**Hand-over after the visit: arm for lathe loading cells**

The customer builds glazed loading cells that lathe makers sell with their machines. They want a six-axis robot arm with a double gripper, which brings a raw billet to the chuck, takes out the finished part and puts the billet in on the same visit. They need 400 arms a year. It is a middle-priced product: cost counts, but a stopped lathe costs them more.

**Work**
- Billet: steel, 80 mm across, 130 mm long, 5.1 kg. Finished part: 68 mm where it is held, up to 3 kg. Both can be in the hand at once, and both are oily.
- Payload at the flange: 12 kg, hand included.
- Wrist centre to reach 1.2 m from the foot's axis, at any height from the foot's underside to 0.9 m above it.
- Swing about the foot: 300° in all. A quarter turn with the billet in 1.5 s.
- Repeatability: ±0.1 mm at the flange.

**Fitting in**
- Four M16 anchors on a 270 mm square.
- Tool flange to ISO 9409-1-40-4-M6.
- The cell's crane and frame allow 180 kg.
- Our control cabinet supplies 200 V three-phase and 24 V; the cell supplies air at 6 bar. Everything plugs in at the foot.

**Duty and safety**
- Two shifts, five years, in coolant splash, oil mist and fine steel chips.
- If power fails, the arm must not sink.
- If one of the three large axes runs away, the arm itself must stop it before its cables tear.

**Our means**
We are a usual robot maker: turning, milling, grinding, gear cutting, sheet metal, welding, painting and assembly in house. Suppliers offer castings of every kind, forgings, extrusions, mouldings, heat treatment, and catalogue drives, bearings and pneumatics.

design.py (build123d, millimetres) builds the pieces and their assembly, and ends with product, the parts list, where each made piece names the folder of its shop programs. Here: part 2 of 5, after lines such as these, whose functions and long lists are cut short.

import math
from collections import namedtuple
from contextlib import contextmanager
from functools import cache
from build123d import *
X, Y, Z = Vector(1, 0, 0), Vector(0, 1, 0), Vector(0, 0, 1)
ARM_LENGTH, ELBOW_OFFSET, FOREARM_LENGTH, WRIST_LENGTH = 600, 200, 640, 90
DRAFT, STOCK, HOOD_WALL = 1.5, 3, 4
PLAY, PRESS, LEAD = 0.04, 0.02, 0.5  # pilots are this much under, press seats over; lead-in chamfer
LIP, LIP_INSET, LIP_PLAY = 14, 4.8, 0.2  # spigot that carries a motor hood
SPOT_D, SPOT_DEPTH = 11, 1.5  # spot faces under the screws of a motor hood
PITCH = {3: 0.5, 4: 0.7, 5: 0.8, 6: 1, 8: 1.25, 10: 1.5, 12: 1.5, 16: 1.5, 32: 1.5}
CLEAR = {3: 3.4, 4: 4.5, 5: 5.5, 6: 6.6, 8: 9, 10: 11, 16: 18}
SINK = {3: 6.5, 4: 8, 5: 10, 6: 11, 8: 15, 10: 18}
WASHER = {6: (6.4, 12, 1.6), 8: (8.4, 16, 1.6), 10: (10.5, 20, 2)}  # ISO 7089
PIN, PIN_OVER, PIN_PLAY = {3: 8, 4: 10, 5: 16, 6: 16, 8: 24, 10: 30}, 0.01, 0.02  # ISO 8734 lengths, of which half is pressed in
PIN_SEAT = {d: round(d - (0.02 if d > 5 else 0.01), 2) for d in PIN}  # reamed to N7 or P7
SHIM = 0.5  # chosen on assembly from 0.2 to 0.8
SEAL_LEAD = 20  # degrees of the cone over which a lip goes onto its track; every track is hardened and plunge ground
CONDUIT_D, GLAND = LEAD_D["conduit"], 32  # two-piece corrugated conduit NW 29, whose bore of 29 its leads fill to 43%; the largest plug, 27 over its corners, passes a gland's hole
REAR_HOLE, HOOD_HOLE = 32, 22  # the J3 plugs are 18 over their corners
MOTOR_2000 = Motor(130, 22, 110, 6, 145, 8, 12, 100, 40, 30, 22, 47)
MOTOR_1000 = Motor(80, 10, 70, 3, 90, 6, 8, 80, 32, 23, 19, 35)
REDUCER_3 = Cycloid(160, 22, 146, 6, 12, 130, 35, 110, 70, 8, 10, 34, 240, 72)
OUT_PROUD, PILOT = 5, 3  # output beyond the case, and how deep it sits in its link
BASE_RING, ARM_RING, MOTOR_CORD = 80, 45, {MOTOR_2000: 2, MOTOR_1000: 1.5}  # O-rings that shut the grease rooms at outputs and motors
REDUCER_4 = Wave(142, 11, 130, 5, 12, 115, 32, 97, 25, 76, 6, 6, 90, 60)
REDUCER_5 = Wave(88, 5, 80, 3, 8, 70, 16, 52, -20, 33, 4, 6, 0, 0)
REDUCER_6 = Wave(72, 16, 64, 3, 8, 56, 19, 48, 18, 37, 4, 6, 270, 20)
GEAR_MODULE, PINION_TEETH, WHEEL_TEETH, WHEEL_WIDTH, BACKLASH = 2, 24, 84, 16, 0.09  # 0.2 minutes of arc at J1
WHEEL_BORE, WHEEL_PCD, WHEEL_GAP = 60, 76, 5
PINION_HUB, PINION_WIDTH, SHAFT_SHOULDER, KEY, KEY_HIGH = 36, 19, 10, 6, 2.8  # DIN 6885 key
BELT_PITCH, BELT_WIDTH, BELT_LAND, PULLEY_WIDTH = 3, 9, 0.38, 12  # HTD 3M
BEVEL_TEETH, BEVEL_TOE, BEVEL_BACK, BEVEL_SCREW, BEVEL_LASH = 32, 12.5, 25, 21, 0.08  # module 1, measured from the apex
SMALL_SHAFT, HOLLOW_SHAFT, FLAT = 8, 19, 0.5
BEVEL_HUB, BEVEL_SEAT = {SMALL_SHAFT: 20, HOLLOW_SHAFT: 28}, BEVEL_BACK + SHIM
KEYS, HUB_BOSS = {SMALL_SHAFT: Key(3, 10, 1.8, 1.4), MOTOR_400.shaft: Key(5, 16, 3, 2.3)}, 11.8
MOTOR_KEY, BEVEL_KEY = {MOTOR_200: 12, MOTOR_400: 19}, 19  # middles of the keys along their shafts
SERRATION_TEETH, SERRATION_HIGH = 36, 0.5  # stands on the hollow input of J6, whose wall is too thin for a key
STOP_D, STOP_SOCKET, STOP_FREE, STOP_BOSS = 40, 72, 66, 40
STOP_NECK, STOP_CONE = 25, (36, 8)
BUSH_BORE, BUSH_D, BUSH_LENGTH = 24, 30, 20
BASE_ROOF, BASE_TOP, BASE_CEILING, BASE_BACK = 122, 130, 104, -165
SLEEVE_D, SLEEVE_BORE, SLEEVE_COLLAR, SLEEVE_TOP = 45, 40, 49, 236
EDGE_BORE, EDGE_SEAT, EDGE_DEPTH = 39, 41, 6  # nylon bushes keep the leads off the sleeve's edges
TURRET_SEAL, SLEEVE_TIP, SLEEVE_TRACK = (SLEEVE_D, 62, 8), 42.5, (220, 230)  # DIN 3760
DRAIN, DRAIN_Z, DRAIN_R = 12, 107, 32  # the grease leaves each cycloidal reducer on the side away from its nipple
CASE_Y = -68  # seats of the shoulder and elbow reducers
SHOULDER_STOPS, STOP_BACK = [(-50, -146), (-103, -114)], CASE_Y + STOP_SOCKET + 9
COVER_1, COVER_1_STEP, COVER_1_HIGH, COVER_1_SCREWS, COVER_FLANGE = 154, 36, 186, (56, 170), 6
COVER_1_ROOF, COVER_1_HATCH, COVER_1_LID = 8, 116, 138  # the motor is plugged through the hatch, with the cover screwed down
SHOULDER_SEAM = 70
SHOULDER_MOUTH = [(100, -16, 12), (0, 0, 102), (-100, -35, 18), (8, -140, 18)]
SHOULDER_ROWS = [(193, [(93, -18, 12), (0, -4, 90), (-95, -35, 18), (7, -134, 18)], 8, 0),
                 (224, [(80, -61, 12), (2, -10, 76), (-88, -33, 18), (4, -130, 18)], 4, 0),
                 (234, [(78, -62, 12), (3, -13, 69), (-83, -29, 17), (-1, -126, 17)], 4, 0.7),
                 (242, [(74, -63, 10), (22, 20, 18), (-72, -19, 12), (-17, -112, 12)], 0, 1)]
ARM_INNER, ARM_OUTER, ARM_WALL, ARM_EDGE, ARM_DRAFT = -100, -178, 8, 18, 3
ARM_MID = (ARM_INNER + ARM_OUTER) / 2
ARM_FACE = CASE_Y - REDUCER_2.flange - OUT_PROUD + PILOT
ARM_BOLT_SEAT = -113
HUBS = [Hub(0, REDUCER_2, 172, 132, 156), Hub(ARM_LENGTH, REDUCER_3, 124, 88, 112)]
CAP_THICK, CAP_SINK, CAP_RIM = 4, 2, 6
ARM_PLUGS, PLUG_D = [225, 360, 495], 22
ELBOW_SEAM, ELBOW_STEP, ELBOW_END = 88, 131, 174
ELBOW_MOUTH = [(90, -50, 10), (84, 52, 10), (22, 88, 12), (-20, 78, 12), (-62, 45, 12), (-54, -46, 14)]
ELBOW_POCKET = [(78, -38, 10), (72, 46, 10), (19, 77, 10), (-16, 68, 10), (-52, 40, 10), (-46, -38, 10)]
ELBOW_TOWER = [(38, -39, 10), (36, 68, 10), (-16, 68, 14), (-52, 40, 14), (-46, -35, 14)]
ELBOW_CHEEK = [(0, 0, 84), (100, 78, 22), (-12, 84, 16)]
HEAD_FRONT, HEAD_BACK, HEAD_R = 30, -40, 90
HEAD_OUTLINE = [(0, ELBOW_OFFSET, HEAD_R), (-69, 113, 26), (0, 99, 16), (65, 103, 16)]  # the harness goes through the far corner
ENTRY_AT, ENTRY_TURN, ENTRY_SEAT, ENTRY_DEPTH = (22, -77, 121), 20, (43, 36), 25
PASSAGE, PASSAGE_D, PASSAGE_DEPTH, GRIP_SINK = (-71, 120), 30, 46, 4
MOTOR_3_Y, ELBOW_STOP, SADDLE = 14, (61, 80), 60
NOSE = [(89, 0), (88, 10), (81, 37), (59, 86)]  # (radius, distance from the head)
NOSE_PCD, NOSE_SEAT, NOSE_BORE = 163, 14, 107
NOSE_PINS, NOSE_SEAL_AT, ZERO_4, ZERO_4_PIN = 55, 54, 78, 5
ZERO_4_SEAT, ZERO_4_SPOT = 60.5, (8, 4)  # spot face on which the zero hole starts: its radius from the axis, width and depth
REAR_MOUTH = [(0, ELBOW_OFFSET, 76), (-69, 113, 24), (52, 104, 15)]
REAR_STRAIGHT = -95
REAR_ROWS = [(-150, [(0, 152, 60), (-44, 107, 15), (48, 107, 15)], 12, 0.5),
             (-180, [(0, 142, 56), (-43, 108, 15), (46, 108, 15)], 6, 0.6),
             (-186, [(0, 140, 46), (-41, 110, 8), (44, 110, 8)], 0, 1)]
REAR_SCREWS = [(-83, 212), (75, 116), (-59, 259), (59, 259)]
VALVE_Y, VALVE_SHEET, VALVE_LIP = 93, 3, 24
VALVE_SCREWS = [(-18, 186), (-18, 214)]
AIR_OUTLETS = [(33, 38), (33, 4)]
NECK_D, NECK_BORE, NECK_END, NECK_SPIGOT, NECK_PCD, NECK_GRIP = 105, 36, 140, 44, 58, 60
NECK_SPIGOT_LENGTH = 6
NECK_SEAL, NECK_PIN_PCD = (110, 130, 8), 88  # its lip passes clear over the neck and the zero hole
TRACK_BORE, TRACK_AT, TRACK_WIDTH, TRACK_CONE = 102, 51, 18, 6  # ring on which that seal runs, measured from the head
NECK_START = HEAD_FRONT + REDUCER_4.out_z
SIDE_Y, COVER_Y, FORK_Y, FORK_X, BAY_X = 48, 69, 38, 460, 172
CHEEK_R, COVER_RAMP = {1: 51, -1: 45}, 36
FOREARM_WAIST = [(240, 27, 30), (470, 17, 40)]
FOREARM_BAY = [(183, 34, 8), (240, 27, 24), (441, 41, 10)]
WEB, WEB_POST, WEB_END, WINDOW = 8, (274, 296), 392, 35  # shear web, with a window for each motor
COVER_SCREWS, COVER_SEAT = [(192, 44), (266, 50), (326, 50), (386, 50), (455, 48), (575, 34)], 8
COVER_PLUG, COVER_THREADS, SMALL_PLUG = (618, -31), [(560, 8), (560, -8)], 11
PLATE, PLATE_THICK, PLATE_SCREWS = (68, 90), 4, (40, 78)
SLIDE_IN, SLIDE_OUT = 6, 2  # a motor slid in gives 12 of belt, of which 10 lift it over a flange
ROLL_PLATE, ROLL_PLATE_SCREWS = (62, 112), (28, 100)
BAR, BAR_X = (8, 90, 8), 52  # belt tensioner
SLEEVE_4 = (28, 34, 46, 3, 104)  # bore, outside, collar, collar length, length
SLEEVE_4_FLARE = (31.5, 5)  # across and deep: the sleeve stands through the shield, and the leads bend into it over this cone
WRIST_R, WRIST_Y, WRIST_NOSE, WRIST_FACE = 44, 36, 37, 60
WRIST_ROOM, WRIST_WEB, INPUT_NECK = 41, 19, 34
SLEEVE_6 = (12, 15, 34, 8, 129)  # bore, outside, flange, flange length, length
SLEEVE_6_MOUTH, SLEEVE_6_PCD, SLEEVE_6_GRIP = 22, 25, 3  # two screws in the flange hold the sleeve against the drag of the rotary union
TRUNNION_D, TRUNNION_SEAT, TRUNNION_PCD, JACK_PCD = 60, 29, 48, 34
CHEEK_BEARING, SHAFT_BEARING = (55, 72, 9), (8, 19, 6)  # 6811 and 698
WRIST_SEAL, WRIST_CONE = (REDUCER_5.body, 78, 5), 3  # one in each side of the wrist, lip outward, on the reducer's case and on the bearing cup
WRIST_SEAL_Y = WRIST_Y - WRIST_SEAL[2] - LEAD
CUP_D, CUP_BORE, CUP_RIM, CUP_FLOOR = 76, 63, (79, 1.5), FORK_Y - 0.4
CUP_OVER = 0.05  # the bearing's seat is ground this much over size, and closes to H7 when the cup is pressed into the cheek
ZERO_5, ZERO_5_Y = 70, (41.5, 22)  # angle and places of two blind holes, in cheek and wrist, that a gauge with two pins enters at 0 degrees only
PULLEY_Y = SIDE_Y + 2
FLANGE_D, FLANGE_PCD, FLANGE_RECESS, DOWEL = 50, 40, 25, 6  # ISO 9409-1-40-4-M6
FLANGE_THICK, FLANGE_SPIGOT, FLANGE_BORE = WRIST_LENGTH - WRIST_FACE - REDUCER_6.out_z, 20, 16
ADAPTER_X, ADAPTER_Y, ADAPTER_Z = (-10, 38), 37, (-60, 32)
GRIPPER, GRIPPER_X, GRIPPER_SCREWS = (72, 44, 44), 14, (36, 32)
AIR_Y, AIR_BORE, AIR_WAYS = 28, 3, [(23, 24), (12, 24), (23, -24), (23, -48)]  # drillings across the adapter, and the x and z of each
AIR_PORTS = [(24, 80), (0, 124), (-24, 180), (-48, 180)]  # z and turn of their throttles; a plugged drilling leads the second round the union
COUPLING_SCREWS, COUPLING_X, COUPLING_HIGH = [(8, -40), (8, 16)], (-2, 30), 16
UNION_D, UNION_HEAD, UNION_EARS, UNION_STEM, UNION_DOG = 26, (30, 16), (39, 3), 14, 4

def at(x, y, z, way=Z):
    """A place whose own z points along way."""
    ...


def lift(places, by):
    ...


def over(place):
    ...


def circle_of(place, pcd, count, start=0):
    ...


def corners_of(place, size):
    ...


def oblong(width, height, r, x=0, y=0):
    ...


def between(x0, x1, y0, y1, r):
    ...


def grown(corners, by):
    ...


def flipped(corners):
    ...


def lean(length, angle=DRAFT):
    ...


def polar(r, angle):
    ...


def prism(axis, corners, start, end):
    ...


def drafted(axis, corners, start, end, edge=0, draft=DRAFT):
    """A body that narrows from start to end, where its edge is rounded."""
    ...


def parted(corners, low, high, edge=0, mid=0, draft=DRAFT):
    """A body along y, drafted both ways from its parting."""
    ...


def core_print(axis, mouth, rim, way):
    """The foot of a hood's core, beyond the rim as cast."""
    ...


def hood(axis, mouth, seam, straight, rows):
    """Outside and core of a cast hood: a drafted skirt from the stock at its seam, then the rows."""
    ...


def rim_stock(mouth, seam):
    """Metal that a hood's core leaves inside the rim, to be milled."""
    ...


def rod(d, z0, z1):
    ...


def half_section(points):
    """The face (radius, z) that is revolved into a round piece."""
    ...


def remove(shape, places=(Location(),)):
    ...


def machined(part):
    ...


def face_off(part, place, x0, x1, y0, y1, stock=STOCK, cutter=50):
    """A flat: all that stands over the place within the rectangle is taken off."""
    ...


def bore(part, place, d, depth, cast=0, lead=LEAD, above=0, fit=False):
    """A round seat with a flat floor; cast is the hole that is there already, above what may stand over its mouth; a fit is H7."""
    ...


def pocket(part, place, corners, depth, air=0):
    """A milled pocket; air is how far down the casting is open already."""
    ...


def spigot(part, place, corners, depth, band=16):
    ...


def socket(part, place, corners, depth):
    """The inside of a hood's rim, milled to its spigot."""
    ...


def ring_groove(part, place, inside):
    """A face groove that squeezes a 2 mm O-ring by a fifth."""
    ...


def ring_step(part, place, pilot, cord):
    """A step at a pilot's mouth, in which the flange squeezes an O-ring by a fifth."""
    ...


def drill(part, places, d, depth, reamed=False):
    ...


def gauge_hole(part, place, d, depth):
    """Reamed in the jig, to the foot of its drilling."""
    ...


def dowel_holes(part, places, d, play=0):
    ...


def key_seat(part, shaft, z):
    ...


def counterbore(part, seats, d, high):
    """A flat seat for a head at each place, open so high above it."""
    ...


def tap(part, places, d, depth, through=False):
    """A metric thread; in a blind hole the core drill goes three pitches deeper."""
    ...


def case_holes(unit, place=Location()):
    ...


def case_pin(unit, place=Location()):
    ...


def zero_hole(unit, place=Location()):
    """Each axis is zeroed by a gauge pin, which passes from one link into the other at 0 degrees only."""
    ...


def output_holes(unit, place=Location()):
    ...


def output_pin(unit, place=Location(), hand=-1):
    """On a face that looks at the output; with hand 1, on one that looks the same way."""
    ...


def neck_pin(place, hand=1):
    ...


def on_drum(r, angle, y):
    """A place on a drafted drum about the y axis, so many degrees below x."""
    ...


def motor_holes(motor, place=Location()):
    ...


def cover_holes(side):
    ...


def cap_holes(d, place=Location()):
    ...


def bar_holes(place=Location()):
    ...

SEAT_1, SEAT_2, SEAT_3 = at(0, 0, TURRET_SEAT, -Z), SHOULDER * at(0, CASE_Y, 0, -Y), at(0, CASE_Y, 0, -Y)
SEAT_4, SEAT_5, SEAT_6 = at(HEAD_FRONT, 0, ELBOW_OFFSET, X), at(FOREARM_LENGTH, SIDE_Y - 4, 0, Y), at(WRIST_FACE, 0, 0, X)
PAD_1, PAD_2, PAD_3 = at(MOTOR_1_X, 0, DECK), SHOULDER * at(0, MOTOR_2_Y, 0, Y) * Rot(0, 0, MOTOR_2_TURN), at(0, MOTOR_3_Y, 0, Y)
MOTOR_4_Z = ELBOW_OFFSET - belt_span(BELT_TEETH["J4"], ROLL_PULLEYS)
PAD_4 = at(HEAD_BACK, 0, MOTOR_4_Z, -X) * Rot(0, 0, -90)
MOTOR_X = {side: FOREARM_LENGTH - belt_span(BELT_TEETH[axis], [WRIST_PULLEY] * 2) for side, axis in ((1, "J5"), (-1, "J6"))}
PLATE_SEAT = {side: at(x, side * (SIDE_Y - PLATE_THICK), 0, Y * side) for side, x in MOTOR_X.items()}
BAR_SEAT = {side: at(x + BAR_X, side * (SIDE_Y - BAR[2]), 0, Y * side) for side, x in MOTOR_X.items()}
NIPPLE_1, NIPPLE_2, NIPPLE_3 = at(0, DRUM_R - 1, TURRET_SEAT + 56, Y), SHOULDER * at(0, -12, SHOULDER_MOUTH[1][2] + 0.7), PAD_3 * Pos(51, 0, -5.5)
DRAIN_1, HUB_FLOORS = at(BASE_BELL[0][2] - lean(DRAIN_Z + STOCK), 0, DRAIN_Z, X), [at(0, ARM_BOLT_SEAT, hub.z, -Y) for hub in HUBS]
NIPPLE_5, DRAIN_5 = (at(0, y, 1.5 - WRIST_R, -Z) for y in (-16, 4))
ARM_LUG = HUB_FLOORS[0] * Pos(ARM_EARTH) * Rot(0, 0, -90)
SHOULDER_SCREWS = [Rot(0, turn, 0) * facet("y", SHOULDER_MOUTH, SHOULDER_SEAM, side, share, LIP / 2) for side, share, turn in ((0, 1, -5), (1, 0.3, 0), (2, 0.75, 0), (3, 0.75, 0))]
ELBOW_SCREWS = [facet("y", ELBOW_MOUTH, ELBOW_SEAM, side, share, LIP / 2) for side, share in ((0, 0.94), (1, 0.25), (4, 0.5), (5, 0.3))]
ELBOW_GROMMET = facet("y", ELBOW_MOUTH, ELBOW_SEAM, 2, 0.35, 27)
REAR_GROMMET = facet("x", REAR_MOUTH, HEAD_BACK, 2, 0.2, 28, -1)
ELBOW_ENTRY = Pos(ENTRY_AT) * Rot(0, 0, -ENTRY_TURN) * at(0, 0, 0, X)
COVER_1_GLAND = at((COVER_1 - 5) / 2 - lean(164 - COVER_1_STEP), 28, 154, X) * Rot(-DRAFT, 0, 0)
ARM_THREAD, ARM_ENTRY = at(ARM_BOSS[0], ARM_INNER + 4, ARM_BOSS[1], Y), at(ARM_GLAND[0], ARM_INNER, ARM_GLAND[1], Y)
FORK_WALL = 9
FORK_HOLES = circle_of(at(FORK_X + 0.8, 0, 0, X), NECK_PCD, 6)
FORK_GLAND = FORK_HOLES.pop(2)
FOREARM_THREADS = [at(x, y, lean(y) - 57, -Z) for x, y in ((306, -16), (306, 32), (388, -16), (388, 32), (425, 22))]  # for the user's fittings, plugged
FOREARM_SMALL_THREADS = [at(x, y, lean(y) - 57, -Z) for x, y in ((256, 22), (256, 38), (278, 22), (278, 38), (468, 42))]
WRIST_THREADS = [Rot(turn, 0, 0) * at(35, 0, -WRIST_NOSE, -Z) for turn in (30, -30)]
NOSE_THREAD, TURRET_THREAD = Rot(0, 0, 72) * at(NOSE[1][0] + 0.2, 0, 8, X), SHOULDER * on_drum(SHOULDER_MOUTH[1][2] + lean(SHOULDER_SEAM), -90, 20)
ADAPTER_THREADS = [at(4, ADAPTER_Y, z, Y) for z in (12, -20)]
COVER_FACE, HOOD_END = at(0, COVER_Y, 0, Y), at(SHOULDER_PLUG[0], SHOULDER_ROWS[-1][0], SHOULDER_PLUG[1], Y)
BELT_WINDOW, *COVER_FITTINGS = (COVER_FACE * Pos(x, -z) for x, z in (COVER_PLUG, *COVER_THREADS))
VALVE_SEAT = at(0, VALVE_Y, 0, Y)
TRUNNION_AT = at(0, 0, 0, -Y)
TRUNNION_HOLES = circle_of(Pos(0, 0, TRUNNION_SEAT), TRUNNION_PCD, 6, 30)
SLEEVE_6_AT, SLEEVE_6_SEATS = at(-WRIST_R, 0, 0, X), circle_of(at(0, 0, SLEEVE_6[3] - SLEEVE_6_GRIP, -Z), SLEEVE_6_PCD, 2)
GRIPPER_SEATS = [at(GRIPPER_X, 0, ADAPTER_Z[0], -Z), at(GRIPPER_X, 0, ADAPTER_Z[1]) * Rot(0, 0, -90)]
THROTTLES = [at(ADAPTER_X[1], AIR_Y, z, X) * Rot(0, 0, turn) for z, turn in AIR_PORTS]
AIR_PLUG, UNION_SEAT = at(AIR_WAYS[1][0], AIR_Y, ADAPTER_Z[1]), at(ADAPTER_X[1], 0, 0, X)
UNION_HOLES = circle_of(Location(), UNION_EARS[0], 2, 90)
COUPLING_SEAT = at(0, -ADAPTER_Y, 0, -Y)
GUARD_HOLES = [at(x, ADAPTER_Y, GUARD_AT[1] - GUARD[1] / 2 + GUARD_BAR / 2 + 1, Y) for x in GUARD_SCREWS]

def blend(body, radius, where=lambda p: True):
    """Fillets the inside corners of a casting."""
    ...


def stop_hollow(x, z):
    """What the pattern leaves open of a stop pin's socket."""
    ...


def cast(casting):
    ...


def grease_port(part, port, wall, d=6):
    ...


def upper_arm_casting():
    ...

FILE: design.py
@cache
def make_upper_arm():
    web = ARM_FACE - PILOT - ARM_BOLT_SEAT + 1
    with BuildPart() as arm:
        cast(upper_arm_casting())
        for hub, floor in zip(HUBS, HUB_FLOORS):
            inner, outer, r = at(0, ARM_FACE, hub.z, Y), at(0, ARM_OUTER, hub.z, -Y), hub.pad / 2 + 8
            seat = inner * Pos(0, 0, -PILOT)
            face_off(arm, inner, -r - 20, r + 20, -r, r)
            bore(arm, inner, hub.reducer.out, PILOT)
            ring_groove(arm, seat, ARM_RING)
            drill(arm, output_holes(hub.reducer, seat), CLEAR[hub.reducer.out_screw], web + 1)
            drill(arm, output_pin(hub.reducer, seat), PIN_SEAT[hub.reducer.out_screw], web + 1, reamed=True)
            tap(arm, [seat], DRAIN, web, through=True)
            bore(arm, outer, hub.cap + 1, CAP_SINK, cast=hub.opening - 8, lead=0, above=1)
            bore(arm, outer * Pos(0, 0, -CAP_SINK), hub.opening, ARM_WALL, cast=hub.opening - 8)
            counterbore(arm, output_holes(hub.reducer, floor), WASHER[hub.reducer.out_screw][1] + 1, 1)
            drill(arm, [over(hole) for hole in zero_hole(hub.reducer, at(0, ARM_INNER, hub.z, -Y))], hub.reducer.screw, ARM_INNER - ARM_MID + 1, reamed=True)
            counterbore(arm, zero_hole(hub.reducer, at(0, ARM_MID, hub.z, -Y)), hub.reducer.screw + 1, ARM_MID - ARM_OUTER)
            tap(arm, cap_holes(hub.cap, outer * Pos(0, 0, -CAP_SINK)), 4, ARM_WALL - CAP_SINK, through=True)
        drill(arm, [at(0, ARM_INNER, z, Y) for z in ARM_PLUGS], PLUG_D, ARM_WALL + 1)
        tap(arm, [ARM_THREAD], 10, ARM_WALL + 4, through=True)
        tap(arm, [ARM_ENTRY], GLAND, ARM_WALL, through=True)
        counterbore(arm, [ARM_LUG * Pos(-5.5, 0)], 24, 1)
        tap(arm, [over(ARM_LUG * Pos(0, 0, 1 - web))], 5, web, through=True)
    return machined(arm)


@cache
def elbow_housing_casting():
    top, box = ELBOW_SEAM + LIP + STOCK, grown(ELBOW_MOUTH, lean(ELBOW_SEAM))
    with BuildPart() as body:
        add(prism("x", HEAD_OUTLINE, HEAD_BACK - 10, HEAD_FRONT + 10))
        add(parted(between(HEAD_BACK - 5, HEAD_FRONT + 5, 0, 400, 5), -100, 100), mode=Mode.INTERSECT)
        add(drafted("y", between(-36, 20, ELBOW_OFFSET - 27, ELBOW_OFFSET + 27, 6), 78, VALVE_Y + STOCK, draft=5))  # pad of the valve bracket
        blend(body, 3)
        add(drafted("y", box, 0, top) + drafted("y", box, 0, -30, 9))
        add(drafted("y", ELBOW_CHEEK, 0, CASE_Y - STOCK) + drafted("y", ELBOW_CHEEK, 0, 14, 10))
        add(drafted("y", [(*ELBOW_STOP, STOP_BOSS)], 0, CASE_Y - STOCK) + drafted("y", [(*ELBOW_STOP, STOP_BOSS)], 0, STOP_BACK, 6))
        remove(stop_hollow(*ELBOW_STOP))
        remove(drafted("y", ELBOW_POCKET, top + 1, MOTOR_3_Y - 5, 3))
        add(PAD_3 * drafted("z", oblong(MOTOR_1000.square, MOTOR_1000.square, 12), -6, STOCK, draft=3))
        remove(drafted("y", [(0, 0, REDUCER_3.body / 2 - STOCK)], CASE_Y - STOCK - 1, -8, 4, 2))
    with BuildPart() as core:
        add(prism("x", [(0, ELBOW_OFFSET, 64), (0, MOTOR_4_Z, 35)], HEAD_BACK - 60, 10))
        add(parted(between(HEAD_BACK - 35, 2, 0, 400, 5), -100, 100), mode=Mode.INTERSECT)
        add(prism("x", [(0, ELBOW_OFFSET, REDUCER_4.body / 2 - STOCK)], -10, 80) & parted(between(-20, HEAD_FRONT + 35, 0, 400, 5), -100, 100))
    return [body.part, core.part]


@cache
def make_elbow_housing():
    rim = at(0, ELBOW_SEAM + LIP, 0, Y)
    with BuildPart() as elbow:
        cast(elbow_housing_casting())
        face_off(elbow, SEAT_3, -110, 150, -90, 85, stock=14, cutter=20)
        face_off(elbow, SEAT_3 * Pos(ELBOW_STOP), -24, 70, -10, STOP_BOSS + 6, cutter=20)
        bore(elbow, SEAT_3, REDUCER_3.body, REDUCER_3.depth + 1, cast=REDUCER_3.body - 12)
        tap(elbow, case_holes(REDUCER_3, SEAT_3), 6, 17)
        dowel_holes(elbow, case_pin(REDUCER_3, SEAT_3), 6)
        bore(elbow, SEAT_3 * Pos(ELBOW_STOP), STOP_D, STOP_SOCKET, fit=True)
        face_off(elbow, rim, -100, 125, -110, 70)
        spigot(elbow, rim, flipped(grown(ELBOW_MOUTH, -LIP_INSET)), LIP)
        deep = ELBOW_SEAM + LIP - MOTOR_3_Y
        pocket(elbow, rim, oblong(MOTOR_1000.square + 3, MOTOR_1000.square + 3, 11), deep, air=deep - STOCK)
        bore(elbow, PAD_3, MOTOR_1000.pilot, 4, lead=0)
        ring_step(elbow, PAD_3, MOTOR_1000.pilot, MOTOR_CORD[MOTOR_1000])
        bore(elbow, PAD_3 * Pos(0, 0, -4), 42, MOTOR_3_Y + 5, lead=0)
        tap(elbow, motor_holes(MOTOR_1000, PAD_3), 6, 14)
        grease_port(elbow, NIPPLE_3, 20)
        face_off(elbow, VALVE_SEAT, -65, 50, -ELBOW_OFFSET - 35, -ELBOW_OFFSET + 35)
        tap(elbow, [at(x, VALVE_Y, z, Y) for x, z in VALVE_SCREWS], 6, 12)
        bore(elbow, SEAT_4 * Pos(0, 0, SADDLE), 2 * HEAD_R + 2, SADDLE, cast=2 * HEAD_R - 24, lead=0)  # lets the nose past the stop's boss
        face_off(elbow, SEAT_4, -105, 105, -79, 100, stock=5, cutter=20)
        bore(elbow, SEAT_4, REDUCER_4.body, REDUCER_4.depth, cast=REDUCER_4.body - 2 * STOCK)
        tap(elbow, case_holes(REDUCER_4, SEAT_4) + circle_of(SEAT_4, NOSE_PCD, 4, 10), 5, 13)
        dowel_holes(elbow, case_pin(REDUCER_4, SEAT_4) + circle_of(SEAT_4, NOSE_PCD, 2, NOSE_PINS), 5)
        face_off(elbow, at(HEAD_BACK, 0, ELBOW_OFFSET, -X), -105, 105, -100, 118, stock=5, cutter=20)
        tap(elbow, [at(HEAD_BACK, y, z, -X) for y, z in REAR_SCREWS], 5, 12)
        bore(elbow, at(HEAD_BACK, *PASSAGE, -X), PASSAGE_D, PASSAGE_DEPTH, lead=1)
        bore(elbow, ELBOW_ENTRY * Pos(0, 0, ENTRY_SEAT[1]), *ENTRY_SEAT, lead=0)
        drill(elbow, [ELBOW_ENTRY], GLAND - PITCH[GLAND], ENTRY_DEPTH)
        tap(elbow, [ELBOW_ENTRY], GLAND, 9)
        tap(elbow, corners_of(PAD_4, ROLL_PLATE_SCREWS), 4, 10)
        pocket(elbow, at(HEAD_BACK, 0, MOTOR_4_Z - 23, -X), oblong(62, 16, 6.5), 1.5)  # clears the tips of the motor screws
        tap(elbow, lift(ELBOW_SCREWS, -HOOD_WALL), 5, 8.5, through=True)
    return machined(elbow)


def forearm_outline(side, back):
    half = [back, *FOREARM_WAIST]
    return [(x, -z, r) for x, z, r in half] + [(FOREARM_LENGTH, 0, CHEEK_R[side])] + half[::-1]


@cache
def forearm_casting():
    top, bay = SIDE_Y + STOCK, [(x, -z, r) for x, z, r in FOREARM_BAY] + FOREARM_BAY[::-1]
    with BuildPart() as body:
        for side in (1, -1):
            add(drafted("y", forearm_outline(side, (NECK_END + 1, 48, 5)), 0, side * top))
        shoulders = [(0, NECK_END - 8), (NECK_D / 2 - 4, NECK_END - 8), (67, NECK_END + 23), (80, NECK_END + 75), (80, 720), (0, 720)]
        add(at(0, 0, 0, X) * Rot(0, 0, 90) * Solid.revolve(half_section(shoulders), 360, Axis.Z), mode=Mode.INTERSECT)
        first = [(BAY_X + 12, 8 - WINDOW, 8), (WEB_POST[0] - 26, 26 - WINDOW, 26), (WEB_POST[0] - 26, WINDOW - 26, 26), (BAY_X + 12, WINDOW - 8, 8)]
        for side in (1, -1):
            remove(drafted("y", bay, side * (top + 1), side * WEB / 2, 3))
            for window in (first, between(WEB_POST[1], WEB_END, -WINDOW, WINDOW, 12)):
                remove(drafted("y", window, side * WEB, 0, draft=3))
        for s in (1, -1):
            for side, x in MOTOR_X.items():
                for dx in (-PLATE_SCREWS[0] / 2, PLATE_SCREWS[0] / 2, BAR_X):
                    rib = [(x + dx, s * PLATE_SCREWS[1] / 2, 7), (x + dx, s * 49.5, 7)]
                    add(drafted("y", rib, 0, side * top))
            for x, z in COVER_SCREWS[:4]:
                add(parted([(x, s * z, 6.5)], -top, top))
    with BuildPart() as core:  # the gap of the fork
        add(parted(between(FORK_X, FOREARM_LENGTH + 80, -85, 85, 12), -FORK_Y, FORK_Y, 8))
    return [body.part, core.part]


@cache
def make_forearm():
    with BuildPart() as forearm:
        cast(forearm_casting())
        for side in (1, -1):
            seat = at(0, side * SIDE_Y, 0, Y * side)
            face_off(forearm, seat, NECK_END - 30, FOREARM_LENGTH + 80, -62, 62)
            pocket(forearm, seat, oblong(PLATE[0] + SLIDE_IN + SLIDE_OUT + 2, PLATE[1] + 2, 5, MOTOR_X[side] + (SLIDE_IN - SLIDE_OUT) / 2), PLATE_THICK)
            pocket(forearm, seat, oblong(18, BAR[1] + 2, 4.5, MOTOR_X[side] + BAR_X), BAR[2])
            pocket(forearm, seat, between(BAY_X, BAY_X + 18, -38.5, 38.5, 8.5), SIDE_Y + 1)
            tap(forearm, cover_holes(side)[:-2] + corners_of(PLATE_SEAT[side], PLATE_SCREWS) + bar_holes(BAR_SEAT[side]), 4, 10)
            tap(forearm, cover_holes(side)[-2:], 4, SIDE_Y - FORK_Y, through=True)
        bore(forearm, SEAT_5 * Pos(0, 0, 4), REDUCER_5.od + 1, 4, lead=0)
        bore(forearm, SEAT_5, REDUCER_5.body + 0.2, 1, cast=REDUCER_5.body)  # lead-in
        tap(forearm, case_holes(REDUCER_5, SEAT_5), 3, 6, through=True)
        drill(forearm, case_pin(REDUCER_5, SEAT_5), PIN_SEAT[3], 7, reamed=True)
        gauge_hole(forearm, Pos(FOREARM_LENGTH, 0, 0) * on_drum(CHEEK_R[1], ZERO_5, ZERO_5_Y[0]), 3, 3.5)
        cheek = at(FOREARM_LENGTH, -SIDE_Y, 0, -Y)
        bore(forearm, cheek, CUP_RIM[0] + 0.5, CUP_RIM[1], lead=0)
        bore(forearm, cheek * Pos(0, 0, -CUP_RIM[1]), CUP_D, SIDE_Y - FORK_Y - CUP_RIM[1] + 0.5, fit=True)
        bore(forearm, at(FOREARM_LENGTH, FORK_Y, 0, -Y), REDUCER_5.body, 7, lead=0, fit=True)
        back = at(NECK_END, 0, 0, -X)
        face_off(forearm, back, -80, 80, -60, 60, stock=4)
        bore(forearm, back, NECK_SPIGOT, BAY_X - NECK_END + 6)
        drill(forearm, circle_of(back, NECK_PCD, 6), CLEAR[6], BAY_X - NECK_END + 6)
        dowel_holes(forearm, neck_pin(back, -1), 6, PIN_PLAY)
        drill(forearm, FORK_HOLES, SMALL_PLUG, FORK_WALL + 3)
        tap(forearm, [FORK_GLAND], 16, FORK_WALL + 2, through=True)
        tap(forearm, FOREARM_THREADS, 6, 8, through=True)
        tap(forearm, FOREARM_SMALL_THREADS, 4, 6.5, through=True)
    return machined(forearm)


@cache
def wrist_housing_casting():
    with BuildPart() as body:
        add(prism("x", [(0, 0, WRIST_NOSE)], 0, WRIST_FACE + 10))
        add(parted(between(-10, WRIST_FACE + 4, -60, 60, 5), -50, 50), mode=Mode.INTERSECT)
        add(parted([(0, 0, WRIST_R)], -WRIST_Y - STOCK, WRIST_Y + STOCK, 5).rotate(Axis.Y, 180))
        blend(body, 3)
    room = drafted("y", [(0, 0, WRIST_ROOM / 2 - STOCK)], -WRIST_Y - STOCK, WRIST_WEB - STOCK, 4) + core_print("y", [(0, 0, WRIST_ROOM / 2 - STOCK)], -WRIST_Y - STOCK, 1)
    nose = prism("x", [(0, 0, REDUCER_6.body / 2 - STOCK)], 30, 120) & parted(between(WRIST_FACE - REDUCER_6.depth + 2, 105, -60, 60, 5), -50, 50)
    return [body.part, room, nose]

@cache
def make_wrist_housing():
    with BuildPart() as wrist:
        cast(wrist_housing_casting())
        for side in (1, -1):
            face_off(wrist, at(0, side * WRIST_Y, 0, Y * side), -70, 90, -47, 47)
            bore(wrist, at(0, side * WRIST_Y, 0, Y * side), WRIST_SEAL[1], WRIST_Y - WRIST_SEAL_Y, fit=True)
        floor = SEAT_5.position.Y + REDUCER_5.out_z
        bore(wrist, at(0, WRIST_SEAL_Y, 0, Y), WRIST_SEAL[0] + 2, WRIST_SEAL_Y - floor - PILOT, lead=0)
        bore(wrist, at(0, floor + PILOT, 0, Y), REDUCER_5.out, PILOT, fit=True)
        drill(wrist, output_holes(REDUCER_5, at(0, floor, 0, Y)), CLEAR[4], floor - WRIST_WEB + 1)
        dowel_holes(wrist, output_pin(REDUCER_5, at(0, floor, 0, Y)), 4)
        gauge_hole(wrist, on_drum(WRIST_R, ZERO_5, ZERO_5_Y[1]), 3, 3.5)
        bore(wrist, at(0, -WRIST_SEAL_Y, 0, -Y), WRIST_SEAL[0] + 2, WRIST_SEAL_Y - TRUNNION_SEAT, lead=0)
        bore(wrist, at(0, -TRUNNION_SEAT, 0, -Y), WRIST_ROOM, TRUNNION_SEAT + WRIST_WEB, fit=True)
        tap(wrist, [TRUNNION_AT * hole for hole in TRUNNION_HOLES], 3, 11)
        face_off(wrist, SEAT_6, -65, 65, -45, 45, stock=4)
        bore(wrist, SEAT_6, REDUCER_6.body, REDUCER_6.depth + 1, fit=True)
        bore(wrist, SEAT_6 * Pos(0, 0, -REDUCER_6.depth - 1), INPUT_NECK + 2, 31, lead=0)
        tap(wrist, case_holes(REDUCER_6, SEAT_6), 3, 9)
        dowel_holes(wrist, case_pin(REDUCER_6, SEAT_6), 3)
        mouth = at(SLEEVE_6[3] - WRIST_R, 0, 0, -X)
        counterbore(wrist, [mouth], SLEEVE_6[2] + 0.5, SLEEVE_6[3])
        drill(wrist, [mouth], SLEEVE_6[1], 19, reamed=True)
        tap(wrist, circle_of(mouth, SLEEVE_6_PCD, 2), 3, 7)
        grease_port(wrist, NIPPLE_5, 24)
        grease_port(wrist, DRAIN_5, 24, 8)
        tap(wrist, WRIST_THREADS, 4, 5)
    return machined(wrist)


@cache
def shoulder_hood_casting():
    outside, room = hood("y", SHOULDER_MOUTH, SHOULDER_SEAM, SHOULDER_SEAM + 30, SHOULDER_ROWS)
    return [outside, room - rim_stock(SHOULDER_MOUTH, SHOULDER_SEAM)]


@cache
def make_shoulder_hood():
    with BuildPart() as cover:
        cast(shoulder_hood_casting())
        face_off(cover, at(0, SHOULDER_SEAM, 0, -Y), -150, 140, -175, 120)
        socket(cover, at(0, SHOULDER_SEAM, 0, -Y), grown(SHOULDER_MOUTH, LIP_PLAY - LIP_INSET), LIP + 1)
        counterbore(cover, lift(SHOULDER_SCREWS, -SPOT_DEPTH), SPOT_D, SPOT_DEPTH)
        drill(cover, SHOULDER_SCREWS, CLEAR[5], HOOD_WALL + 1)
        drill(cover, [HOOD_END], SMALL_PLUG, HOOD_WALL + 1)
    return machined(cover)


@cache
def elbow_hood_casting():
    with BuildPart() as body:
        add(drafted("y", grown(ELBOW_MOUTH, lean(STOCK)), ELBOW_SEAM - STOCK, ELBOW_STEP, 5))
        add(drafted("y", ELBOW_TOWER, ELBOW_STEP - 1, ELBOW_END, 7))
        blend(body, 3)
    with BuildPart() as core:
        mouth = grown(ELBOW_MOUTH, lean(STOCK) - HOOD_WALL)
        add(drafted("y", mouth, ELBOW_SEAM - STOCK, ELBOW_STEP - HOOD_WALL, 2) + core_print("y", mouth, ELBOW_SEAM - STOCK, 1))
        add(drafted("y", grown(ELBOW_TOWER, lean(5) - HOOD_WALL), ELBOW_STEP - 6, ELBOW_END - HOOD_WALL, 3))
        remove(rim_stock(ELBOW_MOUTH, ELBOW_SEAM))
    return [body.part, core.part]


@cache
def make_elbow_hood():
    with BuildPart() as cover:
        cast(elbow_hood_casting())
        face_off(cover, at(0, ELBOW_SEAM, 0, -Y), -105, 130, -75, 115)
        socket(cover, at(0, ELBOW_SEAM, 0, -Y), grown(ELBOW_MOUTH, LIP_PLAY - LIP_INSET), LIP + 1)
        counterbore(cover, lift(ELBOW_SCREWS, -SPOT_DEPTH), SPOT_D, SPOT_DEPTH)
        drill(cover, ELBOW_SCREWS, CLEAR[5], HOOD_WALL + 1)
        drill(cover, [ELBOW_GROMMET], HOOD_HOLE, HOOD_WALL + 1)
        tap(cover, [at(x, ELBOW_END, z, Y) for x, z in AIR_OUTLETS], 5, HOOD_WALL, through=True)
    return machined(cover)


@cache
def turret_motor_cover_casting():
    skirt, tower = oblong(COVER_1, COVER_1, 32), oblong(COVER_1 - 5, COVER_1 - 5, 61)
    tower[1] = oblong(COVER_1 - 5, COVER_1 - 5, 30)[1]  # a fuller corner gives the gland a flat
    with BuildPart() as body:
        add(drafted("z", skirt, -STOCK, COVER_1_STEP, 8))
        add(drafted("z", tower, COVER_1_STEP - 10, COVER_1_HIGH + STOCK, STOCK + 1))
        add(drafted("z", oblong(COVER_1 + 6, COVER_1_SCREWS[1] + 16, 44), -STOCK, COVER_FLANGE, 2, 3))
        blend(body, 2.5)
    with BuildPart() as core:
        add(drafted("z", grown(skirt, -HOOD_WALL), -STOCK, COVER_1_STEP - HOOD_WALL - 1, 7) + core_print("z", grown(skirt, -HOOD_WALL), -STOCK, 1))
        add(drafted("z", grown(tower, -HOOD_WALL), COVER_1_STEP - 14, COVER_1_HIGH - COVER_1_ROOF, 6))
    return [body.part, core.part]


@cache
def make_turret_motor_cover():
    with BuildPart() as cover:
        cast(turret_motor_cover_casting())
        face_off(cover, at(0, 0, 0, -Z), -110, 110, -105, 105)
        drill(cover, corners_of(at(0, 0, 0, -Z), COVER_1_SCREWS), CLEAR[5], COVER_FLANGE + 1)
        tap(cover, [COVER_1_GLAND], GLAND, HOOD_WALL, through=True)
        top = at(0, 0, COVER_1_HIGH)
        face_off(cover, top, -100, 100, -80, 80)
        bore(cover, top, COVER_1_HATCH, COVER_1_ROOF + 1)
        tap(cover, cap_holes(COVER_1_LID, top), 4, COVER_1_ROOF + 1, through=True)
    return machined(cover)


@cache
def rear_cover_casting():
    outside, room = hood("x", REAR_MOUTH, HEAD_BACK, REAR_STRAIGHT, REAR_ROWS)
    with BuildPart() as body:
        add(outside)
        add(drafted("x", [HEAD_OUTLINE[k] for k in (0, 1, 3)], HEAD_BACK + STOCK, HEAD_BACK - COVER_FLANGE, 1, 3))
        blend(body, 2.5)
    return [body.part, room]


@cache
def make_rear_cover():
    with BuildPart() as cover:
        cast(rear_cover_casting())
        face_off(cover, at(HEAD_BACK, 0, ELBOW_OFFSET, X), -120, 120, -125, 105)
        drill(cover, [at(HEAD_BACK, y, z, X) for y, z in REAR_SCREWS], CLEAR[5], COVER_FLANGE + 1)
        drill(cover, [REAR_GROMMET], REAR_HOLE, HOOD_WALL + 1)
    return machined(cover)


@cache
def elbow_nose_casting():
    tip, room, neck, seal = NOSE[-1][1], REDUCER_4.od / 2 + 2, NOSE_BORE / 2 - STOCK, NECK_SEAL[1] / 2 - STOCK
    with BuildPart() as body:
        with BuildSketch(Plane.XZ) as wall:
            Polygon((0, -STOCK), (NOSE[0][0] + 0.3, -STOCK), *NOSE[1:], (0, tip), align=None)
            fillet([v for v in wall.vertices() if abs(v.Y - NOSE[2][1]) < 0.1], 60)
            fillet(wall.vertices().group_by(Axis.Y)[-1].sort_by(Axis.X)[-1], 4)
        revolve(axis=Axis.Z)
    with BuildPart() as core:
        revolve(half_section([(0, -28), (room - 2, -28), (room + 0.5, -STOCK), (room - 1, 44), (seal, NOSE_SEAL_AT + 1), (seal - 0.5, NOSE_SEAL_AT + 4),
                              (neck + 0.5, NOSE_SEAL_AT + 5), (neck - 1, tip + 10), (0, tip + 10)]), Axis.Z)
    return [body.part, core.part]


@cache
def make_elbow_nose():
    with BuildPart() as nose:
        cast(elbow_nose_casting())
        face_off(nose, at(0, 0, 0, -Z), -120, 120, -100, 100)
        drill(nose, circle_of(at(0, 0, 0, -Z), NOSE_PCD, 4, -10), CLEAR[5], NOSE_SEAT + 2)
        dowel_holes(nose, circle_of(at(0, 0, 0, -Z), NOSE_PCD, 2, -NOSE_PINS), 5, PIN_PLAY)
        bore(nose, at(0, 0, NOSE_SEAL_AT, -Z), NECK_SEAL[1], NECK_SEAL[2] + LEAD, cast=NOSE_BORE - 6, lead=0, above=10)  # the cast cone leads the seal in
        floor, relief = NOSE_SEAL_AT + NECK_SEAL[2] + LEAD, TRACK_AT + TRACK_WIDTH + 2
        bore(nose, at(0, 0, floor, -Z), NECK_SEAL[0] + 3, relief - floor, cast=NOSE_BORE - 6, lead=0)
        bore(nose, at(0, 0, NOSE[-1][1]), NOSE_BORE, NOSE[-1][1] - relief + LEAD, cast=NOSE_BORE - 6)
        tap(nose, [NOSE_THREAD], 4, 5)
        zero = at(-ZERO_4_SEAT, 0, ZERO_4, -X)
        counterbore(nose, [zero], *ZERO_4_SPOT)
        drill(nose, [zero], ZERO_4_PIN, ZERO_4_SEAT - NOSE_BORE / 2 + 1, reamed=True)
        for notch in circle_of(at(0, 0, NOSE_SEAT + 36), NOSE_PCD, 4, 10):
            pocket(nose, notch, between(-5.5, 22, -7, 7, 6.5), 36)
    return machined(nose)


@cache
def forearm_cover_casting(side):
    mouth = grown(forearm_outline(side, (BAY_X + 5, 37, 14)), -1.5)
    crown = forearm_outline(side, (BAY_X + 30, 33, 20))
    if side > 0:  # this cover falls toward the neck in a long ramp
        crown = [(x + COVER_RAMP * (x < FORK_X), z, r) for x, z, r in crown]
    rows = [(side * (COVER_Y - 2), grown(crown, -5), 3, 0.8), (side * COVER_Y, grown(crown, -11), 0, 1)]
    outside, room = hood("y", mouth, side * SIDE_Y, side * (SIDE_Y + 7), rows)
    bosses = [drafted("y", [(x, s * z, 7), (x, s * (z + 20), 7)], side * COVER_Y, side * (SIDE_Y - STOCK + 0.5), draft=3) for x, z in COVER_SCREWS for s in (1, -1)]
    return [outside, room - bosses]


@cache
def make_forearm_cover(side):
    holes, deep = cover_holes(side), COVER_Y - SIDE_Y - COVER_SEAT
    with BuildPart() as cover:
        cast(forearm_cover_casting(side))
        face_off(cover, at(0, side * SIDE_Y, 0, -Y * side), NECK_END - 10, FOREARM_LENGTH + 85, -66, 66)
        drill(cover, [over(hole) for hole in holes], CLEAR[4], COVER_SEAT + 1)
        counterbore(cover, lift(holes[:2] + holes[-4:], COVER_SEAT), SINK[4], deep)
        for hole in lift(holes[2:-4], COVER_SEAT + deep):  # along the waist the seats are open to the edge
            pocket(cover, hole * Rot(0, 0, 180 * (side * hole.position.Z > 0)), between(-4.5, 4.5, -4.5, 14, 4.4), deep)
        if side > 0:
            drill(cover, [BELT_WINDOW], SMALL_PLUG, HOOD_WALL + 1)
            tap(cover, COVER_FITTINGS, 4, HOOD_WALL, through=True)
    return machined(cover)


def make_bend_belt_cover():
    return make_forearm_cover(1)


def make_twist_belt_cover():
    return make_forearm_cover(-1)


# ======== Turned pieces and gears: sections are (radius, z), anticlockwise from the inside of the lower end

def chamfered(points, corners, size=LEAD):
    """The section with a chamfer at each of the corners named by number."""
    out = []
    for k, p in enumerate(points):
        near = (points[k - 1], points[(k + 1) % len(points)]) if k in corners else ()
        out += [tuple(Vector(p) + (Vector(q) - Vector(p)).normalized() * size)[:2] for q in near] or [p]
    return out


def turned(points):
    revolve(half_section(points), Axis.Z)


def tooth_angle(module, teeth, r, backlash=BACKLASH):
    """Half the angle that an involute tooth of 20 degrees spans at radius r."""
    pitch, pressure = module * teeth / 2, math.radians(20)
    roll = math.acos(min(pitch * math.cos(pressure) / r, 1))
    return (math.pi * module / 2 - backlash) / (2 * pitch) + math.tan(pressure) - pressure - math.tan(roll) + roll


def toothed(teeth, flank, z=0):
    """A wheel's outline from one flank, given as (radius, half angle) from root to tip."""
    edges = []
    for k in range(teeth):
        up, down = ([polar(r, math.tau * k / teeth + s * a) + Z * z for r, a in flank] for s in (-1, 1))
        following = polar(flank[0][0], math.tau * (k + 1) / teeth - flank[0][1]) + Z * z
        edges += [Edge.make_spline(up), Edge.make_line(up[-1], down[-1]), Edge.make_spline(down[::-1]), Edge.make_line(down[0], following)]
    return Face(Wire(edges))


def spur(teeth):
    radii = [GEAR_MODULE * (teeth / 2 + h) for h in (-1.25, -0.8, -0.4, 0, 0.5, 1.03)]
    return toothed(teeth, [(r, tooth_angle(GEAR_MODULE, teeth, r)) for r in radii])


WHEEL_R, PINION_R = (GEAR_MODULE * (n + 2) / 2 for n in (WHEEL_TEETH, PINION_TEETH))
WHEEL_WEB, WHEEL_RIM = 8, 70
WHEEL_SECTION = chamfered([(WHEEL_BORE / 2, 0), (WHEEL_R, 0), (WHEEL_R, WHEEL_WIDTH), (WHEEL_RIM, WHEEL_WIDTH), (WHEEL_RIM - 6, WHEEL_WEB), (WHEEL_BORE / 2, WHEEL_WEB)], (0, 1, 2))
PINION_LENGTH = MOTOR_2000.reach - SHAFT_SHOULDER + 0.5
PINION_SECTION = chamfered([(MOTOR_2000.shaft / 2, 0), (PINION_HUB / 2, 0), (PINION_HUB / 2, PINION_LENGTH - PINION_WIDTH), (PINION_R, PINION_LENGTH - PINION_WIDTH),
                            (PINION_R, PINION_LENGTH), (MOTOR_2000.shaft / 2, PINION_LENGTH)], range(6))
SLEEVE_SEAT, SLEEVE_LENGTH = BASE_TOP - 2 * PILOT - BASE_CEILING, SLEEVE_TOP - BASE_CEILING
SLEEVE_CONE = SLEEVE_LENGTH - lean((SLEEVE_D - SLEEVE_TIP) / 2, 90 - SEAL_LEAD)
SLEEVE_SECTION = chamfered([(EDGE_SEAT / 2, 0), (SLEEVE_D / 2 + 1.5 * PRESS, 0), (SLEEVE_D / 2 + 1.5 * PRESS, SLEEVE_SEAT), (SLEEVE_COLLAR / 2, SLEEVE_SEAT), (SLEEVE_COLLAR / 2, SLEEVE_SEAT + PILOT),
                            (SLEEVE_D / 2, SLEEVE_SEAT + PILOT), (SLEEVE_D / 2, SLEEVE_CONE), (SLEEVE_TIP / 2, SLEEVE_LENGTH), (EDGE_SEAT / 2, SLEEVE_LENGTH), (EDGE_SEAT / 2, SLEEVE_LENGTH - EDGE_DEPTH),
                            (SLEEVE_BORE / 2, SLEEVE_LENGTH - EDGE_DEPTH), (SLEEVE_BORE / 2, EDGE_DEPTH), (EDGE_SEAT / 2, EDGE_DEPTH)], (0, 1))
WRIST_SLEEVE_SECTION = chamfered([(SLEEVE_6_MOUTH / 2, 0), (SLEEVE_6[2] / 2, 0), (SLEEVE_6[2] / 2, SLEEVE_6[3]), (SLEEVE_6[1] / 2 + 2 * PRESS, SLEEVE_6[3]), (SLEEVE_6[1] / 2 + 2 * PRESS, SLEEVE_6[4]),
                                  (SLEEVE_6[0] / 2, SLEEVE_6[4]), (SLEEVE_6[0] / 2, SLEEVE_6[3]), (SLEEVE_6[0] / 2 + 1, 4), (SLEEVE_6[0] / 2 + 2.5, 1.5)], (1, 4))
STOP_SECTION = chamfered([(0, -STOP_SOCKET), (STOP_D / 2 + 1.5 * PRESS, -STOP_SOCKET), (STOP_D / 2 + 1.5 * PRESS, 0), (STOP_CONE[0] / 2, 0), (STOP_NECK / 2, STOP_CONE[1]),
                          (STOP_NECK / 2, STOP_FREE - BUSH_LENGTH), (BUSH_BORE / 2, STOP_FREE - BUSH_LENGTH), (BUSH_BORE / 2, STOP_FREE), (0, STOP_FREE)], (1, 2, 7), 1)
ROLL_SLEEVE_SECTION = chamfered([(SLEEVE_4[0] / 2, 0), (SLEEVE_4[2] / 2, 0), (SLEEVE_4[2] / 2, SLEEVE_4[3]), (SLEEVE_4[1] / 2, SLEEVE_4[3]), (SLEEVE_4[1] / 2, SLEEVE_4[4]),
                                 (SLEEVE_4_FLARE[0] / 2, SLEEVE_4[4]), (SLEEVE_4[0] / 2, SLEEVE_4[4] - SLEEVE_4_FLARE[1])], (2, 4))
NECK_LENGTH = NECK_END - NECK_START
TRACK_END, TRACK_SEAT = HEAD_FRONT + TRACK_AT + TRACK_WIDTH - NECK_START, TRACK_BORE + 4 * PRESS
NECK_SECTION = chamfered([(NECK_BORE / 2, SLEEVE_4[3]), (SLEEVE_4[2] / 2 + 0.5, SLEEVE_4[3]), (SLEEVE_4[2] / 2 + 0.5, 0), (REDUCER_4.out / 2, 0), (REDUCER_4.out / 2, -PILOT), (TRACK_SEAT / 2, -PILOT),
                          (TRACK_SEAT / 2, TRACK_END), (NECK_D / 2, TRACK_END), (NECK_D / 2, NECK_LENGTH), ((NECK_SPIGOT - PLAY) / 2, NECK_LENGTH), ((NECK_SPIGOT - PLAY) / 2, NECK_LENGTH + NECK_SPIGOT_LENGTH),
                          (NECK_BORE / 2, NECK_LENGTH + NECK_SPIGOT_LENGTH)], (4, 5, 8, 10, 11))
TRACK_SECTION = chamfered([(TRACK_BORE / 2, 0), (NECK_SEAL[0] / 2, 0), (NECK_SEAL[0] / 2, TRACK_WIDTH - TRACK_CONE), (NECK_SEAL[0] / 2 - lean(TRACK_CONE, SEAL_LEAD), TRACK_WIDTH), (TRACK_BORE / 2, TRACK_WIDTH)], (0, 1, 4))
CUP_SEAT, CUP_INSIDE, CUP_END = CUP_D + 4 * PRESS, CHEEK_BEARING[1] + CUP_OVER, TRUNNION_SEAT + 0.5
CUP_SECTION = chamfered([(CUP_BORE / 2, CUP_END), (WRIST_SEAL[0] / 2 - lean(WRIST_CONE, SEAL_LEAD), CUP_END), (WRIST_SEAL[0] / 2, CUP_END + WRIST_CONE), (WRIST_SEAL[0] / 2, WRIST_Y), (CUP_SEAT / 2, WRIST_Y),
                         (CUP_SEAT / 2, SIDE_Y - CUP_RIM[1]), (CUP_RIM[0] / 2, SIDE_Y - CUP_RIM[1]), (CUP_RIM[0] / 2, SIDE_Y), (CUP_INSIDE / 2, SIDE_Y), (CUP_INSIDE / 2, CUP_FLOOR),
                         (CUP_BORE / 2, CUP_FLOOR)], (4, 8))
TRUNNION_END, TRUNNION_JOURNAL, TRUNNION_BORE = FORK_Y + CHEEK_BEARING[2], CHEEK_BEARING[0] + 0.008, SHAFT_BEARING[1] + 0.006  # ground to k5 and H6
TRUNNION_SECTION = chamfered([(8, BEVEL_SEAT - 1), ((WRIST_ROOM - PLAY) / 2, BEVEL_SEAT - 1), ((WRIST_ROOM - PLAY) / 2, TRUNNION_SEAT), (TRUNNION_D / 2, TRUNNION_SEAT), (TRUNNION_D / 2, FORK_Y),
                              (TRUNNION_JOURNAL / 2, FORK_Y), (TRUNNION_JOURNAL / 2, TRUNNION_END), (TRUNNION_BORE / 2, TRUNNION_END), (TRUNNION_BORE / 2, BEVEL_SEAT), (8, BEVEL_SEAT)], (1, 3, 4, 6, 7))
SPACER_LENGTH = TRUNNION_END - SHIM - BEVEL_SEAT - 2 * SHAFT_BEARING[2]
SPACER_SECTION = chamfered([(8, 0), (SHAFT_BEARING[1] / 2 - 0.1, 0), (SHAFT_BEARING[1] / 2 - 0.1, SPACER_LENGTH), (8, SPACER_LENGTH)], (1, 2), 0.3)
SHAFT_END = PULLEY_Y + PULLEY_WIDTH
SHAFT_SECTION = chamfered([(0, BEVEL_TOE), ((SMALL_SHAFT + 0.004) / 2, BEVEL_TOE), ((SMALL_SHAFT + 0.004) / 2, SHAFT_END), (0, SHAFT_END)], (1, 2))  # ground to k5
FLANGE_SECTION = chamfered([(FLANGE_BORE / 2, -2), ((FLANGE_SPIGOT - PLAY) / 2, -2), ((FLANGE_SPIGOT - PLAY) / 2, 0), ((FLANGE_D - PLAY) / 2, 0), ((FLANGE_D - PLAY) / 2, FLANGE_THICK),
                            (FLANGE_RECESS / 2, FLANGE_THICK), (FLANGE_RECESS / 2, FLANGE_THICK - 6), (FLANGE_BORE / 2, FLANGE_THICK - 6)], (0, 1, 3, 4, 5, 7))


@cache
def make_centre_gear():
    with BuildPart() as gear:
        turned(WHEEL_SECTION)
        extrude(spur(WHEEL_TEETH), WHEEL_WIDTH, dir=Z, mode=Mode.INTERSECT)
        drill(gear, circle_of(at(0, 0, WHEEL_WEB), WHEEL_PCD, 6), CLEAR[5], WHEEL_WEB)
    return machined(gear)


def keyway(shaft, z0, z1, width=KEY, high=KEY_HIGH):
    return Solid.make_box(shaft / 2 + high, width, z1 - z0, Plane((0, -width / 2, z0)))


def keyed_bore(shaft):
    remove(rod(shaft, -30, 30) + Rot(0, 0, 90) * keyway(shaft, -30, 30, KEYS[shaft].width, KEYS[shaft].way))


def serration(root, z0, z1):
    tooth = [(0, -0.4), (SERRATION_HIGH, -0.1), (SERRATION_HIGH, 0.1), (0, 0.4)]
    teeth = [polar(root / 2 + rise, math.tau * (k + share) / SERRATION_TEETH) + Z * z0 for k in range(SERRATION_TEETH) for rise, share in tooth]
    return Solid.extrude(Face(Wire.make_polygon(teeth)), Z * (z1 - z0))


@cache
def make_turret_pinion():
    with BuildPart() as pinion:
        turned(PINION_SECTION)
        extrude(spur(PINION_TEETH), PINION_LENGTH, dir=Z, mode=Mode.INTERSECT)
        remove(keyway(MOTOR_2000.shaft, 0, PINION_LENGTH))
    return pinion.part


def round_piece(points):
    with BuildPart() as piece:
        turned(points)
    return piece.part


def make_base_cable_sleeve():
    return round_piece(SLEEVE_SECTION)


def make_seal_track():
    return round_piece(TRACK_SECTION)


def make_bearing_cup():
    return round_piece(CUP_SECTION)


def make_roll_cable_sleeve():
    return round_piece(ROLL_SLEEVE_SECTION)


@cache
def make_wrist_cable_sleeve():
    with BuildPart() as sleeve:
        turned(WRIST_SLEEVE_SECTION)
        face_off(sleeve, at(0, 0, SLEEVE_6[4] - UNION_DOG), -12, 12, -UNION_DOG / 2, UNION_DOG / 2, UNION_DOG, UNION_DOG - 1)  # slot for the union's dogs
        counterbore(sleeve, SLEEVE_6_SEATS, SINK[3], SLEEVE_6[3] - SLEEVE_6_GRIP)
        drill(sleeve, SLEEVE_6_SEATS, CLEAR[3], SLEEVE_6_GRIP + 1)
    return machined(sleeve)


@cache
def make_stop_pin():
    with BuildPart() as pin:
        turned(STOP_SECTION)
        tap(pin, [Pos(0, 0, STOP_FREE)], 10, 12)
    return machined(pin)


def make_bearing_spacer():
    return round_piece(SPACER_SECTION)


@cache
def make_forearm_neck():
    with BuildPart() as neck:
        turned(NECK_SECTION)
        counterbore(neck, output_holes(REDUCER_4, at(0, 0, NECK_GRIP)), SINK[6], NECK_LENGTH - NECK_GRIP)
        drill(neck, output_holes(REDUCER_4, at(0, 0, 0, -Z)), CLEAR[6], NECK_GRIP + 1)
        tap(neck, circle_of(at(0, 0, NECK_LENGTH), NECK_PCD, 6), 6, 15)
        dowel_holes(neck, output_pin(REDUCER_4, at(0, 0, 0, -Z)) + neck_pin(at(0, 0, NECK_LENGTH)), 6)
        gauge_hole(neck, at(-NECK_D / 2, 0, HEAD_FRONT + ZERO_4 - NECK_START, -X), ZERO_4_PIN, 8)
    return machined(neck)


@cache
def make_trunnion():
    with BuildPart() as trunnion:
        turned(TRUNNION_SECTION)
        drill(trunnion, lift(TRUNNION_HOLES, TRUNNION_END - TRUNNION_SEAT), CLEAR[3], TRUNNION_END - TRUNNION_SEAT)
        tap(trunnion, circle_of(Pos(0, 0, TRUNNION_END), JACK_PCD, 2), 5, 10)  # to draw it out, with its bearings, shaft and gear
    return machined(trunnion)


@cache
def make_bevel_shaft():
    flat = at(SMALL_SHAFT / 2 - FLAT, 0, 0, X)
    with BuildPart() as shaft:
        turned(SHAFT_SECTION)
        for z in (BEVEL_SCREW, PULLEY_Y + PULLEY_WIDTH / 2):  # flats for the set screws
            face_off(shaft, flat, -12, 12, z - 3.5, z + 3.5, stock=FLAT, cutter=6)
        for z in (BEVEL_KEY, PULLEY_Y + PULLEY_WIDTH / 2):
            key_seat(shaft, SMALL_SHAFT, z)
    return machined(shaft)


@cache
def make_tool_flange():  # ISO 9409-1-40-4-M6
    front = at(0, 0, FLANGE_THICK)
    with BuildPart() as flange:
        turned(FLANGE_SECTION)
        counterbore(flange, lift(output_holes(REDUCER_6, front), -4.5), 7.5, 4.5)
        drill(flange, output_holes(REDUCER_6, front), CLEAR[4], FLANGE_THICK)
        drill(flange, [front * Pos(FLANGE_PCD / 2, 0)], DOWEL, FLANGE_THICK, reamed=True)
        tap(flange, circle_of(front, FLANGE_PCD, 4, 45), 6, FLANGE_THICK, through=True)
        drill(flange, output_pin(REDUCER_6, front, 1), PIN_SEAT[3], FLANGE_THICK + 2, reamed=True)
    return machined(flange)


# ======== Milled pieces

UP = (Align.CENTER, Align.CENTER, Align.MIN)
ADAPTER_GRIP = 20

@cache
def make_gripper_adapter():
    back = at(ADAPTER_X[0], 0, 0, -X)
    with BuildPart() as adapter:
        with Locations((sum(ADAPTER_X) / 2, 0, ADAPTER_Z[0])):
            Box(ADAPTER_X[1] - ADAPTER_X[0], 2 * ADAPTER_Y, ADAPTER_Z[1] - ADAPTER_Z[0], align=UP)
        bore(adapter, back, FLANGE_D, -ADAPTER_X[0], fit=True)  # ISO 9409-1-40-4-M6
        drill(adapter, circle_of(at(0, 0, 0, -X), FLANGE_PCD, 4, 45), CLEAR[6], ADAPTER_GRIP + 1)
        drill(adapter, [at(0, FLANGE_PCD / 2, 0, -X)], DOWEL + 0.02, 8, reamed=True)
        bore(adapter, at(0, 0, 0, -X), UNION_D, ADAPTER_X[1] + 0.5, fit=True)
        tap(adapter, [UNION_SEAT * hole for hole in UNION_HOLES], 3, 7)
        drill(adapter, [over(hole) for hole in zero_hole(REDUCER_6, at(ADAPTER_X[0], 0, 0, X))], 3, 20, reamed=True)
        drill(adapter, zero_hole(REDUCER_6, at(ADAPTER_X[1], 0, 0, X)), 4, ADAPTER_X[1] - ADAPTER_X[0] - 20)
        counterbore(adapter, circle_of(at(ADAPTER_GRIP, 0, 0, X), FLANGE_PCD, 4, 45), SINK[6], ADAPTER_X[1] - ADAPTER_GRIP)
        for seat in GRIPPER_SEATS:
            tap(adapter, corners_of(seat, GRIPPER_SCREWS), 5, 10)
            bore(adapter, seat, 16, PILOT)
        tap(adapter, GUARD_HOLES, 4, 9)
        tap(adapter, THROTTLES, 5, 6)
        for port, (x, _) in zip(THROTTLES, AIR_WAYS):
            drill(adapter, [port], AIR_BORE, ADAPTER_X[1] - x + 2)
        drill(adapter, [COUPLING_SEAT * Pos(way) for way in AIR_WAYS], 2 * AIR_BORE, ADAPTER_Y + AIR_Y + 2)
        tap(adapter, [AIR_PLUG], 4, 6, through=True)
        drill(adapter, [AIR_PLUG], AIR_BORE, ADAPTER_Z[1] - AIR_PORTS[1][0] + 2)
        tap(adapter, ADAPTER_THREADS, 4, 10)
        tap(adapter, [COUPLING_SEAT * Pos(screw) for screw in COUPLING_SCREWS], 4, 11)
    return machined(adapter)
